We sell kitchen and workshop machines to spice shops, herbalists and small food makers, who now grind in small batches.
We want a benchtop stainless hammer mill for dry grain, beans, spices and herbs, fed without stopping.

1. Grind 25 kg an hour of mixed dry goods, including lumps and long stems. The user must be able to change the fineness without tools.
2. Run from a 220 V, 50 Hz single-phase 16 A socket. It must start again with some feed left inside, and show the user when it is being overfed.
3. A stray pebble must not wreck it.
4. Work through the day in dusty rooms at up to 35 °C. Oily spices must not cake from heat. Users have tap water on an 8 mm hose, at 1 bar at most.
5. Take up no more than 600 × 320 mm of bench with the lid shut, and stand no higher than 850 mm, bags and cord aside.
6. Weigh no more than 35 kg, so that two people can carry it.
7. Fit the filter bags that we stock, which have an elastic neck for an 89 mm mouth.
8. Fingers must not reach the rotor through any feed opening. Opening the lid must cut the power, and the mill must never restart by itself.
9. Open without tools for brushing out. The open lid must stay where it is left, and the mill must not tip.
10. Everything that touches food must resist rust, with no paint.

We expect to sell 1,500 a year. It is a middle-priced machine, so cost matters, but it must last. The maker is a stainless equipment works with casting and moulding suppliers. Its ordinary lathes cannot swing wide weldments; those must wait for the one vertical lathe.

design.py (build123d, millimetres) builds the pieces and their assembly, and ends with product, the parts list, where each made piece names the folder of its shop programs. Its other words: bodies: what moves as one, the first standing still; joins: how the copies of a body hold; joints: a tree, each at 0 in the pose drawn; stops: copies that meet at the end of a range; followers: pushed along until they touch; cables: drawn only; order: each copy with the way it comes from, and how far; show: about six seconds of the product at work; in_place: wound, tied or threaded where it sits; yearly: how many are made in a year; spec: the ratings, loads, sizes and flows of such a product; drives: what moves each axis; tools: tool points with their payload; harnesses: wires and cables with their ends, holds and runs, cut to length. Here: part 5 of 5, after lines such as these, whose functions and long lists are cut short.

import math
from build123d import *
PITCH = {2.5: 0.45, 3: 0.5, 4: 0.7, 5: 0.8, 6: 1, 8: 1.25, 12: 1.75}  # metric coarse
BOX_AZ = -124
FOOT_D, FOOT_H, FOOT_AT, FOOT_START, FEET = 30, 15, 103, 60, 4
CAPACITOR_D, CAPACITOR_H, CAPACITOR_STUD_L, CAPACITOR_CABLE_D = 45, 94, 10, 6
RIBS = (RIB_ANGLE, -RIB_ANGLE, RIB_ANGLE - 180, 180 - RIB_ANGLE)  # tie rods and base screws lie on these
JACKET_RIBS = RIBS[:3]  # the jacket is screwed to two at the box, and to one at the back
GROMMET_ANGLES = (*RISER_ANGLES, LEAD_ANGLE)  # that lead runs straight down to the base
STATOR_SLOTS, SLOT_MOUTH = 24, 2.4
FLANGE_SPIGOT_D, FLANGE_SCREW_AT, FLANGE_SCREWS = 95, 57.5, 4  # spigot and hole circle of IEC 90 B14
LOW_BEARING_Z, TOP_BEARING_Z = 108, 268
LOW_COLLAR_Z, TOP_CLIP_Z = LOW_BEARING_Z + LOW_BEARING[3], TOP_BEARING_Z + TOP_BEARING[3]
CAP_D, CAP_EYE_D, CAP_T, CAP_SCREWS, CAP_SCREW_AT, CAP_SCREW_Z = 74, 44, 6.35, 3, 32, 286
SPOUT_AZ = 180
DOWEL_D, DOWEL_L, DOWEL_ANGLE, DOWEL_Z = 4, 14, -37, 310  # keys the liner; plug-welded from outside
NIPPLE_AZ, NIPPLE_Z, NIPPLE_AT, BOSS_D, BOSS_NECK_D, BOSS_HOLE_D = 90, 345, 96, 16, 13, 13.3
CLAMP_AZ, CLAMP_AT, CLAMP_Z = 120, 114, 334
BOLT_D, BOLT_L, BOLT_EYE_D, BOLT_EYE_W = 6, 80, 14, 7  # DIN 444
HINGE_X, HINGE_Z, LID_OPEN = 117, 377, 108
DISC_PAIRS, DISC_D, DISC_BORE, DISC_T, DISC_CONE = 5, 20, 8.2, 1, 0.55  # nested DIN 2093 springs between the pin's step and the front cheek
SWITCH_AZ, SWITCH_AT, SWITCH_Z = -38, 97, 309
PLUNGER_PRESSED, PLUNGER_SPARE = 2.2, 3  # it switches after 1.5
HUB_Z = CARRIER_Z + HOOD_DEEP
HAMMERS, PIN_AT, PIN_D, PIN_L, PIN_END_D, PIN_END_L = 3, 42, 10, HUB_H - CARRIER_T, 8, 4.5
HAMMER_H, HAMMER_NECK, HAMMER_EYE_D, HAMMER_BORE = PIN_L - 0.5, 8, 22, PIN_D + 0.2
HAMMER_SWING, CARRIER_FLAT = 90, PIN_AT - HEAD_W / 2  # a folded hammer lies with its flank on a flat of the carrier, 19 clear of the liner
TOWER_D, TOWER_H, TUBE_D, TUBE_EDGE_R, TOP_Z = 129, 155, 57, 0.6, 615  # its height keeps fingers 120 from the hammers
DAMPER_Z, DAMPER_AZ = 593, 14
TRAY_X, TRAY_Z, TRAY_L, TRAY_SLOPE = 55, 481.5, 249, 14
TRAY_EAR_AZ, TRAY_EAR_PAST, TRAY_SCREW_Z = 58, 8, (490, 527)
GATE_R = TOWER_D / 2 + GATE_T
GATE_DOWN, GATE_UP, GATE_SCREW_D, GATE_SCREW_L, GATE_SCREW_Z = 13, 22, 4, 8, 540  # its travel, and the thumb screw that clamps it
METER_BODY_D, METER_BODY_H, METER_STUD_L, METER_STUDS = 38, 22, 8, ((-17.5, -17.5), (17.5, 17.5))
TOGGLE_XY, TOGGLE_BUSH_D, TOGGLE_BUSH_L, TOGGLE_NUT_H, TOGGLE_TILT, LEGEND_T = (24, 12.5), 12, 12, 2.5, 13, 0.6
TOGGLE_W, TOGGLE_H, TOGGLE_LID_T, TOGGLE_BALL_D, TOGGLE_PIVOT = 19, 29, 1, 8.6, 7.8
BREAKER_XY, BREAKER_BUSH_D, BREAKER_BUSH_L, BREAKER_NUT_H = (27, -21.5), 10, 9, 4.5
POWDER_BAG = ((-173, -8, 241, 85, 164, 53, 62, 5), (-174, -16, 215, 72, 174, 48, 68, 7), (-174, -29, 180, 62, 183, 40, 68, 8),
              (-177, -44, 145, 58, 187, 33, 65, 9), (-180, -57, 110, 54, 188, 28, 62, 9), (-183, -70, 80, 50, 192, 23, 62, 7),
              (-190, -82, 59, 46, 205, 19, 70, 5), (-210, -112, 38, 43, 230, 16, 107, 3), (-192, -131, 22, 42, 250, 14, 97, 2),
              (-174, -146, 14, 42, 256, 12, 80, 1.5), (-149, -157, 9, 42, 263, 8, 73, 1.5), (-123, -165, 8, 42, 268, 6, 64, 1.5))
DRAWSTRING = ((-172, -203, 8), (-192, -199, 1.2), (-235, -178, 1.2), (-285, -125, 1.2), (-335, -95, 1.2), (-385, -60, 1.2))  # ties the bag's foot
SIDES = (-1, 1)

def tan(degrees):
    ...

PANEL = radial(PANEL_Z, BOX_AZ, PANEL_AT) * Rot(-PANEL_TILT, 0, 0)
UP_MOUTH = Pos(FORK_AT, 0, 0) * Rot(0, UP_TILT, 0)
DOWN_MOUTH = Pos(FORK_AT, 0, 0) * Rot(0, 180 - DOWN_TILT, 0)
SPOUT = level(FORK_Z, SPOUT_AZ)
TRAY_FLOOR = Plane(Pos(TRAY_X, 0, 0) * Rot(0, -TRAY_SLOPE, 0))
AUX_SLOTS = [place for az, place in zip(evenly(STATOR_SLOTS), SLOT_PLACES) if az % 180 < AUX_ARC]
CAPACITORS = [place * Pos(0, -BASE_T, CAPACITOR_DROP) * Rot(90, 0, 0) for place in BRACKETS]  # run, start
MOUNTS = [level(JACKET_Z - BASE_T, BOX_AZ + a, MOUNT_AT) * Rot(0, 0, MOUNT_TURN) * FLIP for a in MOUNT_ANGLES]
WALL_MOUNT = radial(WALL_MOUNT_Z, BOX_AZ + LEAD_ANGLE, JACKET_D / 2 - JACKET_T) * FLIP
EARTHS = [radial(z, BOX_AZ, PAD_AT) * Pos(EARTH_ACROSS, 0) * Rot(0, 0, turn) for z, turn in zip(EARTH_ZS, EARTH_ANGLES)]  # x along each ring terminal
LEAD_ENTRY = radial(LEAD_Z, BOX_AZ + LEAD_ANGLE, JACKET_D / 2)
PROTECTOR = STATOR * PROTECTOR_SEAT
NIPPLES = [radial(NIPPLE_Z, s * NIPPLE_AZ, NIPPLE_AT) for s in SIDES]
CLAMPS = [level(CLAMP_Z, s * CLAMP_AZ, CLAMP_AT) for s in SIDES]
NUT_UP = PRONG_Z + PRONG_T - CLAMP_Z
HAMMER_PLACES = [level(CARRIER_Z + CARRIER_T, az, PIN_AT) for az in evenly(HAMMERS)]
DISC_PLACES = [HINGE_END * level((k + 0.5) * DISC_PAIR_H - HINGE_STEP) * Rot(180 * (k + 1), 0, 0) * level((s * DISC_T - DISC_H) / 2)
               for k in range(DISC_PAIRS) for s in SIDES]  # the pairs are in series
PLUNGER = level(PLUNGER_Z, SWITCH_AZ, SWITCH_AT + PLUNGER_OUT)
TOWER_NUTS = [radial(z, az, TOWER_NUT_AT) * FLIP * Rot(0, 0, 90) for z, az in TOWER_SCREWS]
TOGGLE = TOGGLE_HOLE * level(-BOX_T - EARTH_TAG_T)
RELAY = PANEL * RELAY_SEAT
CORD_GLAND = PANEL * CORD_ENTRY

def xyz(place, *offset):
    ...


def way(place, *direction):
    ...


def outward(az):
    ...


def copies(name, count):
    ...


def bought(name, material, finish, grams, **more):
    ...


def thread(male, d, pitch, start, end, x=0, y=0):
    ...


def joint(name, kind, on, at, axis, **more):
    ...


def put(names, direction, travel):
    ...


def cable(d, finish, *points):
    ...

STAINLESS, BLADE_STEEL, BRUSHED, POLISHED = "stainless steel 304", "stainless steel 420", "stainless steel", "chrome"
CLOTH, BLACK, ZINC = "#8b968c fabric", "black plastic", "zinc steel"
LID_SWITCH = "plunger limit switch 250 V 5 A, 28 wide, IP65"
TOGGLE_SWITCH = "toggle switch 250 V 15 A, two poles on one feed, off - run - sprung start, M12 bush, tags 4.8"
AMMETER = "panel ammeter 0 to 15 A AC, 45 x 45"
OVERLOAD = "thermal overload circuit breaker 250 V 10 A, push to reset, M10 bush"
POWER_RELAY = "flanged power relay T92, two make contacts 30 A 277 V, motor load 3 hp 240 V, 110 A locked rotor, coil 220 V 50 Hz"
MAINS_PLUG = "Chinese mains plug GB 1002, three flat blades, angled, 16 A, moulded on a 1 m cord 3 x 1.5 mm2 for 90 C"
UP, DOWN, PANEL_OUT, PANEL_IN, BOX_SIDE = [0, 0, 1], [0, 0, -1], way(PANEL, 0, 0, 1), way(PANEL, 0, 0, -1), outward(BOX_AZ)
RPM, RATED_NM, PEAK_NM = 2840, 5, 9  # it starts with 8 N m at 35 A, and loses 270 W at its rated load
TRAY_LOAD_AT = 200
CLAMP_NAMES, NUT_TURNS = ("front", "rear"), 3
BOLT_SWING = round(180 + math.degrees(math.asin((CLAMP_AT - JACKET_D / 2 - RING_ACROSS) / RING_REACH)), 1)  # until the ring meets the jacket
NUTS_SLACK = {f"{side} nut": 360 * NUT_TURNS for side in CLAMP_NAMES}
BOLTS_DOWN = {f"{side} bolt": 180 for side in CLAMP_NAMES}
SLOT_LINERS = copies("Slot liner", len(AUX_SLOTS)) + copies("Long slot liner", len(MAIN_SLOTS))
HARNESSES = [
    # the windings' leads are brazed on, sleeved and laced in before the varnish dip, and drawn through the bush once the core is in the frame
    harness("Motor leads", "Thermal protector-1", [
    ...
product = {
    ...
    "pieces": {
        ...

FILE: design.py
        "Lid switch cover screws": bought(LID_SWITCH, "steel", ZINC, 0.8),
        "Lid switch head": bought(LID_SWITCH, "zinc", "black paint", 30),
        "Lid switch boot": bought(LID_SWITCH, "rubber", "black rubber", 3),
        "Lid switch plunger": bought(LID_SWITCH, STAINLESS, BRUSHED, 4),
        "Ammeter": bought(AMMETER, "ABS", "white plastic", 45, threads=[thread(True, 3, PITCH[3], 0, -METER_STUD_L, *p) for p in METER_STUDS]),
        "Ammeter pointer": bought(AMMETER, "aluminium", "black paint", 0.2),
        "Ammeter glass": bought(AMMETER, "PC", "clear", 4),
        "Ammeter terminals": bought(AMMETER, "brass", "brass", 0.4),
        "Toggle case": bought(TOGGLE_SWITCH, "bakelite", BLACK, 18),
        "Toggle bush": bought(TOGGLE_SWITCH, "brass", POLISHED, 11, threads=[thread(True, TOGGLE_BUSH_D, 1, 0, TOGGLE_BUSH_L)]),
        "Toggle lever": bought(TOGGLE_SWITCH, "brass", POLISHED, 5),
        "Toggle earth tag": bought("earthing tag washer for an M12 bush, push-on tag 4.8", "brass", "tin", 1.1),
        "Toggle plate": bought("legend plate for an M12 bush", "aluminium", "#b5402f paint", 0.8),
        "Toggle nut": bought("panel nut M12 x 1", "brass", POLISHED, 1.7, threads=[thread(False, TOGGLE_BUSH_D, 1, 0, TOGGLE_NUT_H)]),
        "Breaker": bought(OVERLOAD, "bakelite", BLACK, 16, threads=[thread(True, BREAKER_BUSH_D, 1, 0, BREAKER_BUSH_L)]),
        "Breaker terminals": bought(OVERLOAD, "brass", "brass", 0.4),
        "Breaker nut": bought("round panel nut M10 x 1", "PA6", BLACK, 0.8, threads=[thread(False, BREAKER_BUSH_D, 1, 0, BREAKER_NUT_H)]),
        "Relay": bought(POWER_RELAY, "PBT-GF30", "dark grey plastic", 83),
        "Relay terminals": bought(POWER_RELAY, "brass", "brass", 3),
        "Plug": bought(MAINS_PLUG, "PVC", BLACK, 150),
        "Plug contacts": bought(MAINS_PLUG, "brass", "nickel", 7),
    },
    "bodies": {
        "frame": ["Base pan-1"],
        "rotor": ["Shaft-1", "Rotor core-1", "Rotor cage-1", "Lower bearing inner-1", "Upper bearing inner-1", "Bearing circlip-1", "Slinger-1",
                  "Fan-1", "Fan circlip-1", "Key-1", "Carrier-1", *copies("Hammer pin", HAMMERS), "Knife plate-1", "Rotor washer-1", "Rotor nut-1"],
        **{f"hammer {k + 1}": [f"Hammer-{k + 1}"] for k in range(HAMMERS)},
        "lid": ["Lid-1", "Hinge leaf-1", *copies("Leaf washer", 2), *copies("Leaf screw", 2), *copies("Clamp fork", 2), "Striker-1",
                "Striker screw-1", "Funnel-1", "Tower-1", *copies("Tower nut", len(TOWER_NUTS)), "Tower cap-1", "Top tube-1", *copies("Damper bush", 2),
                *copies("Tube cross", 2), "Tray apron-1", "Tray-1", *copies("Tray washer", 4), *copies("Tray screw", 4),
                "Gate screw-1"],  # the gate screw is slackened half a turn to slide the gate
        "gate": ["Gate-1", "Gate pin-1"],
        "damper": ["Damper spindle-1", "Damper-1", *copies("Damper washer", 2), *copies("Damper screw", 2), *copies("Friction ring", 2)],
        **{f"{side} bolt": [f"Swing bolt-{k + 1}"] for k, side in enumerate(CLAMP_NAMES)},
        **{f"{side} nut": [f"Ring nut-{k + 1}"] for k, side in enumerate(CLAMP_NAMES)},
        "toggle": ["Toggle lever-1"],
        "plunger": ["Lid switch plunger-1"],
    },
    "joins": [
        *[[name, base, "weld"] for base, names in {
            "Base pan-1": [*copies("Foot post", FEET), *copies("Capacitor bracket", 2)],
            "Bowl-1": ["Water band-1", "Spout-1", "Liner dowel-1", "Hinge bracket-1"],
            "Spout-1": ["Rod socket-1"],
            "Water band-1": [*copies("Water boss", 2), *copies("Clamp lug", 2), "Hinge bracket-1", "Switch pad-1"],
            "Screen-1": ["Screen frame-1", "Screen grip-1"],
            "Lid-1": [*copies("Clamp fork", 2), "Striker-1", "Funnel-1", "Tower-1"],
            "Tower-1": ["Funnel-1", "Tray apron-1", *copies("Tower nut", len(TOWER_NUTS))],
            "Tower cap-1": ["Tower-1", "Top tube-1"],
            "Top tube-1": copies("Tube cross", 2),
            "Gate-1": ["Gate pin-1"]}.items() for name in names],
        *[[name, base, "press"] for base, names in {
            "Motor frame-1": ["Stator core-1"],  # shrunk on
            "Shaft-1": ["Rotor core-1", "Lower bearing inner-1", "Upper bearing inner-1", "Slinger-1", "Fan-1"],  # the core is shrunk on
            "Carrier-1": copies("Hammer pin", HAMMERS),
            "Bowl-1": ["Shaft seal-1"],
            "Ammeter-1": ["Ammeter glass-1"],  # the meter is sold with its cover pushed on
            "Top tube-1": copies("Damper bush", 2)}.items() for name in names],
        ["Thermal protector-1", "Main winding-1", "glue"],  # glue: the varnish that the wound stator is dipped in
        *[[liner, other, "glue"] for k, liner in enumerate(SLOT_LINERS, 1)
          for other in ("Stator core-1", f"Slot wedge-{k}", "Main winding-1" if k > len(AUX_SLOTS) else "Auxiliary winding-1")],
        *[[paper, winding, "glue"] for paper in copies("Phase paper", 2) for winding in ("Main winding-1", "Auxiliary winding-1")],
        ["Wall mount-1", "Jacket-1", "glue"],
        ["Rotor cage-1", "Rotor core-1", "overmould"],
        ["Bearing circlip-1", "Shaft-1", "snap"], ["Fan circlip-1", "Shaft-1", "snap"],
        *[[name, "Base pan-1", "snap"] for name in ("Grommet-1", *copies("Tie mount", len(MOUNTS)))], ["Lead bush-1", "Motor frame-1", "snap"],
        ["Clamp clip-1", "Clamp pin-1", "snap"], ["Clamp clip-2", "Clamp pin-2", "snap"],
        ["Bag rod-1", "Rod socket-1", "rests"],
        ["Lid ring-1", "Bowl-1", "rests"],  # stretched into its groove and squeezed by the lid
        ["Wave washer-1", "Lower shield-1", "rests"],  # squeezed under the lower bearing
        ["Powder bag cuff-1", "Spout-1", "clamp"], ["Air sleeve cuff-1", "Spout-1", "clamp"],  # elastic that grips behind the bead
    ],
    "joints": [
        joint("rotor", "hinge", "frame", [0, 0, TOP_BEARING_Z], UP),
        *[joint(f"hammer {k}", "hinge", "rotor", xyz(p, 0, 0, HAMMER_H / 2), UP, range=[-HAMMER_SWING, HAMMER_SWING], holds_by="load")  # flung outward
          for k, p in enumerate(HAMMER_PLACES, 1)],
        *[joint(f"{side} bolt", "hinge", "frame", xyz(p, 0, 0, 0), way(p, 0, 1, 0), range=[0, BOLT_SWING],
                after={f"{side} nut": 360 * NUT_TURNS}, holds_by=[f"Ring nut-{k}", f"Clamp fork-{k}"])
          for k, (side, p) in enumerate(zip(CLAMP_NAMES, CLAMPS), 1)],
        *[joint(f"{side} nut", "screw", f"{side} bolt", xyz(p, 0, 0, NUT_UP), UP, pitch=PITCH[BOLT_D],
                range=[0, 360 * math.ceil(BOLT_L - NUT_UP + 0.5)], comes_out=True) for side, p in zip(CLAMP_NAMES, CLAMPS)],
        joint("lid", "hinge", "frame", [HINGE_X, 0, HINGE_Z], [0, 1, 0], range=[0, LID_OPEN], after=NUTS_SLACK | BOLTS_DOWN,
              holds_by=["Friction washer-1", "Hinge leaf-1"]),
        joint("gate", "slide", "lid", [GATE_R, 0, GATE_SCREW_Z], UP, range=[-GATE_DOWN, GATE_UP], holds_by=["Gate screw-1", "Gate-1"]),
        joint("damper", "hinge", "lid", [0, 0, DAMPER_Z], outward(DAMPER_AZ), holds_by=["Friction ring-1", "Damper bush-1"]),
        joint("toggle", "hinge", "frame", xyz(TOGGLE, 0, 0, TOGGLE_PIVOT), way(PANEL, -1, 0, 0), range=[0, 2 * TOGGLE_TILT],
              holds_by=["Toggle bush-1", "Toggle lever-1"]),  # it stays at off and at run, and springs back from start
        joint("plunger", "slide", "frame", xyz(PLUNGER, 0, 0, 0), UP, range=[-PLUNGER_SPARE, PLUNGER_PRESSED]),
    ],
    "stops": [
        {"joint": "lid", "at": 0, "between": ["Lid-1", "Bowl-1"]},
        {"joint": "lid", "at": LID_OPEN, "between": ["Hinge leaf-1", "Hinge bracket-1"]},
        *[{"joint": "gate", "at": end, "between": ["Gate-1", "Gate screw-1"]} for end in (-GATE_DOWN, GATE_UP)],
        *[{"joint": f"hammer {k + 1}", "at": s * HAMMER_SWING, "between": [f"Hammer-{k + 1}", "Carrier-1"]} for k in range(HAMMERS) for s in SIDES],
        *[stop for k, side in enumerate(CLAMP_NAMES, 1) for stop in (
            {"joint": f"{side} bolt", "at": 0, "between": [f"Swing bolt-{k}", f"Clamp fork-{k}"]},
            {"joint": f"{side} bolt", "at": BOLT_SWING, "between": [f"Ring nut-{k}", "Jacket-1"]},
            {"joint": f"{side} nut", "at": 0, "between": [f"Ring nut-{k}", f"Clamp fork-{k}"]})],
    ],
    "followers": [{"joint": "plunger", "between": ["Lid switch plunger-1", "Striker screw-1"], "toward": 1}],
    "drives": [{"joint": "rotor", "by": ["Stator core-1", "Rotor core-1"], "rated": RATED_NM, "peak": PEAK_NM, "speed": RPM * 6,
                "brake": False}],  # the lid switch cuts the current, but the rotor coasts on for some 6 seconds
    "tools": [{"on": "Tray-1", "at": [TRAY_LOAD_AT, 0, round(TRAY_Z + (TRAY_LOAD_AT - TRAY_X) * tan(TRAY_SLOPE) + 1)], "payload_kg": 1}],
    "harnesses": HARNESSES,
    "cables": [cable(2.4, "white fabric", *DRAWSTRING)],  # the powder bag's drawstring
    "order": [
        {"group": "wound core", "steps": [  # it is laced, tested and varnished before it goes into the heated frame
            {"put": ["Stator core-1"]}, put(SLOT_LINERS, UP, 140),
            put(copies("Slot wedge", STATOR_SLOTS), UP, 140),  # each is drawn in together with its coil
            {"put": ["Auxiliary winding-1"], "in_place": "wound"}, put("Phase paper-1", DOWN, 20), put("Phase paper-2", UP, 20),
            {"put": ["Main winding-1"], "in_place": "wound"}, put("Thermal protector-1", way(PROTECTOR, 0, 0, 1), 20)]},
        {"group": "stator", "steps": [
            {"put": ["Motor frame-1"]}, put("@wound core", UP, 170), put("Lead bush-1", BOX_SIDE, 30),
            put(["Terminal strip-1", "Terminal strip tubes-1"], BOX_SIDE, 30), put(copies("Strip screw", 2), BOX_SIDE, 30)]},
        {"group": "caged core", "steps": [  # its bore is then ground to size
            {"put": ["Rotor core-1"]}, put("Rotor cage-1", UP, 100)]},  # the cage is die cast in place
        {"group": "rotor", "steps": [  # the core's outside is then ground between the shaft's centres, and the whole balanced on its journals
            {"put": ["@caged core"]}, put("Shaft-1", UP, 190)]},  # the cold shaft slides into the heated core
        {"group": "armature", "steps": [
            {"put": ["@rotor"]},
            put(["Lower bearing inner-1", "Lower bearing outer-1"], DOWN, 60), put("Bearing cap-1", UP, 110),
            put(["Upper bearing inner-1", "Upper bearing outer-1"], UP, 110), put("Bearing circlip-1", UP, 90), put("Upper shield-1", UP, 110),
            put(copies("Cap lock washer", CAP_SCREWS), UP, 40), put(copies("Cap screw", CAP_SCREWS), UP, 40), put("Slinger-1", UP, 90)]},
        {"group": "motor", "steps": [
            {"put": ["Lower shield-1"]}, put("Wave washer-1", UP, 30), put("@stator", UP, 30), put("@armature", UP, 220),
            put(copies("Tie rod", 4), UP, 200), *[put(copies(name, 4), UP, 30) for name in ("Tie washer", "Tie lock washer", "Tie nut")],
            put("Fan-1", DOWN, 40), put("Fan circlip-1", DOWN, 20)]},
        {"group": "jacket", "steps": [
            {"put": ["Jacket-1"]}, put("Wall mount-1", way(WALL_MOUNT, 0, 0, 1), 20),
            put("Lead gland-1", way(LEAD_ENTRY, 0, 0, 1), 20), put("Gland nut-1", way(LEAD_ENTRY, 0, 0, -1), 20)]},
        {"group": "column", "steps": [  # the lid switch's lead hangs from its gland, and comes down between the fins with the jacket
            {"put": ["@motor"]}, put("@jacket", UP, 310), put(copies("Jacket screw", 2), outward(BOX_AZ + JACKET_RIBS[2]), 20)]},
        {"group": "chamber", "steps": [
            {"put": ["Bowl-1"]}, put("Water band-1", DOWN, 90), put("Spout-1", outward(SPOUT_AZ), 40), put("Rod socket-1", UP, 30),
            put("Hinge bracket-1", outward(0), 30), put("Switch pad-1", outward(SWITCH_AZ), 30),
            *[step for k, s in enumerate(SIDES, 1) for step in (
                put(f"Water boss-{k}", outward(s * NIPPLE_AZ), 20), put(f"Clamp lug-{k}", outward(s * CLAMP_AZ), 20))],
            put("Liner dowel-1", outward(SPOUT_AZ + DOWEL_ANGLE), 20), put("Lid ring-1", UP, 20)]},
        {"group": "screen", "steps": [{"put": ["Screen frame-1"]}, *[put(name, outward(SPOUT_AZ + 180), 30) for name in ("Screen-1", "Screen grip-1")]]},
        {"group": "carrier", "steps": [{"put": ["Carrier-1"]}, put(copies("Hammer pin", HAMMERS), UP, 20)]},
        {"group": "gate", "steps": [{"put": ["Gate-1"]}, put("Gate pin-1", outward(0), 10)]},
        {"group": "top tube", "steps": [{"put": ["Top tube-1"]}, *[put(name, DOWN, 20) for name in copies("Tube cross", 2)]]},
        *[{"group": f"spring pair {k}", "steps": [  # nested before it slides in, since the cones would catch on each other
            {"put": [f"Disc spring-{2 * k - 1}"]}, put(f"Disc spring-{2 * k}", way(p, 0, 0, 1), 10)]} for k, p in enumerate(DISC_PLACES[1::2], 1)],
        {"group": "lid", "steps": [
            {"put": ["Lid-1"]}, put(copies("Clamp fork", 2), UP, 20), put("Striker-1", outward(SWITCH_AZ), 20),
            put("Funnel-1", UP, 20), put("Tower-1", UP, 60), *[put(f"Tower nut-{k}", way(p, 0, 0, 1), 10) for k, p in enumerate(TOWER_NUTS, 1)],
            put("Tray apron-1", outward(0), 50), put("Tower cap-1", UP, 20), put("@top tube", UP, 20), put("Striker screw-1", UP, 20),
            put("Hinge leaf-1", UP, 20), put(copies("Leaf washer", 2), UP, 20), put(copies("Leaf screw", 2), UP, 20),
            put("Damper bush-1", outward(DAMPER_AZ), 10), put("Damper bush-2", outward(DAMPER_AZ + 180), 10), put(copies("Friction ring", 2), UP, 40),
            put("Damper spindle-1", outward(DAMPER_AZ + 180), 90), put("Damper-1", UP, 30),
            put(copies("Damper washer", 2), UP, 30), put(copies("Damper screw", 2), UP, 30),
            put("@gate", outward(0), 40), put("Gate screw-1", outward(0), 20), put("Tray-1", way(TRAY_FLOOR.location, 1, 0, 0), 80),
            *[put(copies(name, 4)[2 * k:2 * k + 2], outward(s * TRAY_EAR_AZ), 15)
              for k, s in enumerate(SIDES) for name in ("Tray washer", "Tray screw")]]},

        {"group": "box", "steps": [
            {"put": ["Control box-1"]}, put("Cord gland-1", way(CORD_GLAND, 0, 0, 1), 20), put("Gland nut-2", way(CORD_GLAND, 0, 0, -1), 15),
            put(["Relay-1", "Relay terminals-1"], PANEL_IN, 80), put(copies("Relay screw", 2), way(RELAY, 0, 0, -1), 15),
            {"put": copies("Relay nut", 2), "path": [way(RELAY, 0, 0, 8), way(PANEL, 0, 0, -80)]},
            put(["Ammeter-1", "Ammeter pointer-1", "Ammeter glass-1", "Ammeter terminals-1"], PANEL_OUT, 40),
            put(copies("Ammeter nut", 2), PANEL_IN, 80), put("Toggle earth tag-1", PANEL_IN, 80),
            {"put": ["Toggle case-1", "Toggle bush-1", "Toggle lever-1"],
             "path": [way(PANEL, 0, 0, -12.5), way(PANEL, 0, 4.5, -15), way(PANEL, 0, 0, -70)]},
            *[{"put": [name], "path": [way(PANEL, 0, 0, 10), way(PANEL, 0, -5, 20)]} for name in ("Toggle plate-1", "Toggle nut-1")],
            put(["Breaker-1", "Breaker terminals-1"], PANEL_IN, 100), put("Breaker nut-1", PANEL_OUT, 20),
            put(["Plug-1", "Plug contacts-1"], [0, -1, 0], 40)]},  # on its cord: the box is wired on the bench
        # base and column
        {"put": ["Base pan-1"]}, put(copies("Foot post", FEET), DOWN, 60), put(copies("Capacitor bracket", 2), DOWN, 60),
        put(copies("Grommet", len(GROMMET_ANGLES)), UP, 10), put("@column", UP, 30),
        put(copies("Base lock washer", 4), DOWN, 80), put(copies("Base screw", 4), DOWN, 80),
        *[step for k, (name, p) in enumerate(zip(("Capacitor-1", "Start capacitor-1"), CAPACITORS), 1) for step in (
            {"put": [name], "path": [way(p, 0, 0, CAPACITOR_STUD_L + 1), [0, 0, -60]]},
            {"put": [f"Capacitor nut-{k}"], "path": [way(p, 0, 0, -CAPACITOR_STUD_L), [0, 0, -60]]})],
        put(copies("Tie mount", len(MOUNTS)), DOWN, 60),
        put("Terminal well-1", BOX_SIDE, 40),  # over the three cables, which stand in its slits
        put("Bottom plate-1", DOWN, 20), put([*copies("Foot", FEET), *copies("Foot washer", FEET)], DOWN, 20), put(copies("Foot screw", FEET), DOWN, 30),
        # chamber and hammer rotor
        put("@chamber", UP, 110), put(copies("Bowl screw", FLANGE_SCREWS), UP, 110), put("Shaft seal-1", UP, 90),
        put("Liner-1", UP, 90), put("@screen", UP, 90),
        {"put": ["Key-1"], "path": [[10, 0, 0], [0, 0, 90]]}, put("@carrier", UP, 90), put(copies("Hammer", HAMMERS), UP, 90),
        put("Knife plate-1", UP, 50), put("Rotor washer-1", UP, 50), put("Rotor nut-1", UP, 50),
        # lid, its switch and its clamps
        put(["Lid switch body-1", "Lid switch contacts-1", "Lid switch head-1", "Lid switch plunger-1"], outward(SWITCH_AZ), 30),
        put(copies("Switch screw", 2), outward(SWITCH_AZ), 30),
        put(["Lid switch cover-1", "Lid switch cover screws-1", "Lid switch boot-1"], outward(SWITCH_AZ), 40),
        put("@lid", UP, 60), put("Friction washer-1", outward(0), 30),
        *[put(f"@spring pair {k}", outward(0), 30) for k in range(DISC_PAIRS, 0, -1)],
        put("Hinge pin-1", [0, 1, 0], 70), put("Hinge washer-1", [0, -1, 0], 20), put("Hinge screw-1", [0, -1, 0], 20),
        *[step for k, (s, p) in enumerate(zip(SIDES, CLAMPS), 1) for step in (
            put(f"Swing bolt-{k}", way(p, 1, 0, 0), 40), put(f"Clamp pin-{k}", way(p, 0, 1, 0), 22),
            put(f"Clamp clip-{k}", way(p, 1, 0, 0), 20), put(f"Ring nut-{k}", UP, 30),
            put(f"Nipple seal-{k}", outward(s * NIPPLE_AZ), 20), put(f"Hose nipple-{k}", outward(s * NIPPLE_AZ), 20))],
        # control box and bags; the box is held beside the well while its earth rings are screwed down and its three wires clamped
        *[put(copies(name, len(EARTHS)), BOX_SIDE, 30) for name in ("Earth lock washer", "Earth screw")], put("@box", BOX_SIDE, 60),
        *[put(copies("Box screw", 4)[2 * k:2 * k + 2], outward(BOX_AZ + a), 20) for k, a in enumerate(RIBS[:2])],
        put("Bag rod-1", UP, 40), put(["Powder bag-1", "Powder bag cuff-1"], way(SPOUT * DOWN_MOUTH, 0, 0, 1), 30),
        put(["Air sleeve-1", "Air sleeve cuff-1"], way(SPOUT * UP_MOUTH, 0, 0, 1), 30),
    ],
    "show": [
        {"move": {"toggle": 2 * TOGGLE_TILT}, "seconds": 0.3},
        {"move": {"toggle": TOGGLE_TILT, "rotor": 1080, "gate": GATE_UP, "damper": 90}, "seconds": 1.2, "steady": True},
        {"move": {"toggle": 0, "rotor": 1440, "gate": -GATE_DOWN, **NUTS_SLACK}, "seconds": 0.9},
        {"move": BOLTS_DOWN, "seconds": 0.7},
        {"move": {"lid": LID_OPEN}, "seconds": 1.3},
        {"move": {"rotor": 1800, **{f"hammer {k + 1}": -60 for k in range(HAMMERS)}}, "seconds": 2},  # turned by hand for brushing out
    ],
    "spec": {
        "volts": 220, "watts": 1500, "grams": 25000,
        "size": [None, None, 734],  # to the top of the bag rod
        "mates": [["Water boss-1", "G1/8 port"], ["Water boss-2", "G1/8 port"],
                  ["Shaft-1", "shaft seat 6205"], ["Upper shield-1", "housing seat 6205"],
                  ["Shaft-1", "shaft seat 6204", [0, 0, LOW_COLLAR_Z], DOWN], ["Lower shield-1", "housing seat 6204"],
                  ["Shaft-1", "keyed shaft 20", [0, 0, HUB_Z], UP], ["Carrier-1", "keyed hub 20"]],
        "loads": [{"joint": "rotor", "newton_metres": RATED_NM}, {"on": "Tray-1", "newtons": 10, "way": DOWN}, {"in": "Water band-1", "bar": 1}],
        "flows": [{"of": "water", "bar": 1, "in": xyz(NIPPLES[0], 0, 0, 18), "out": xyz(NIPPLES[1], 0, 0, 18), "bore": 4},
                  # the rotor blows the air through the screen, and it carries the powder
                  {"of": "air", "in": [0, 0, TOP_Z - 5], "out": list(POWDER_BAG[-2][:3]), "open": {"damper": 90}}],
    },
}
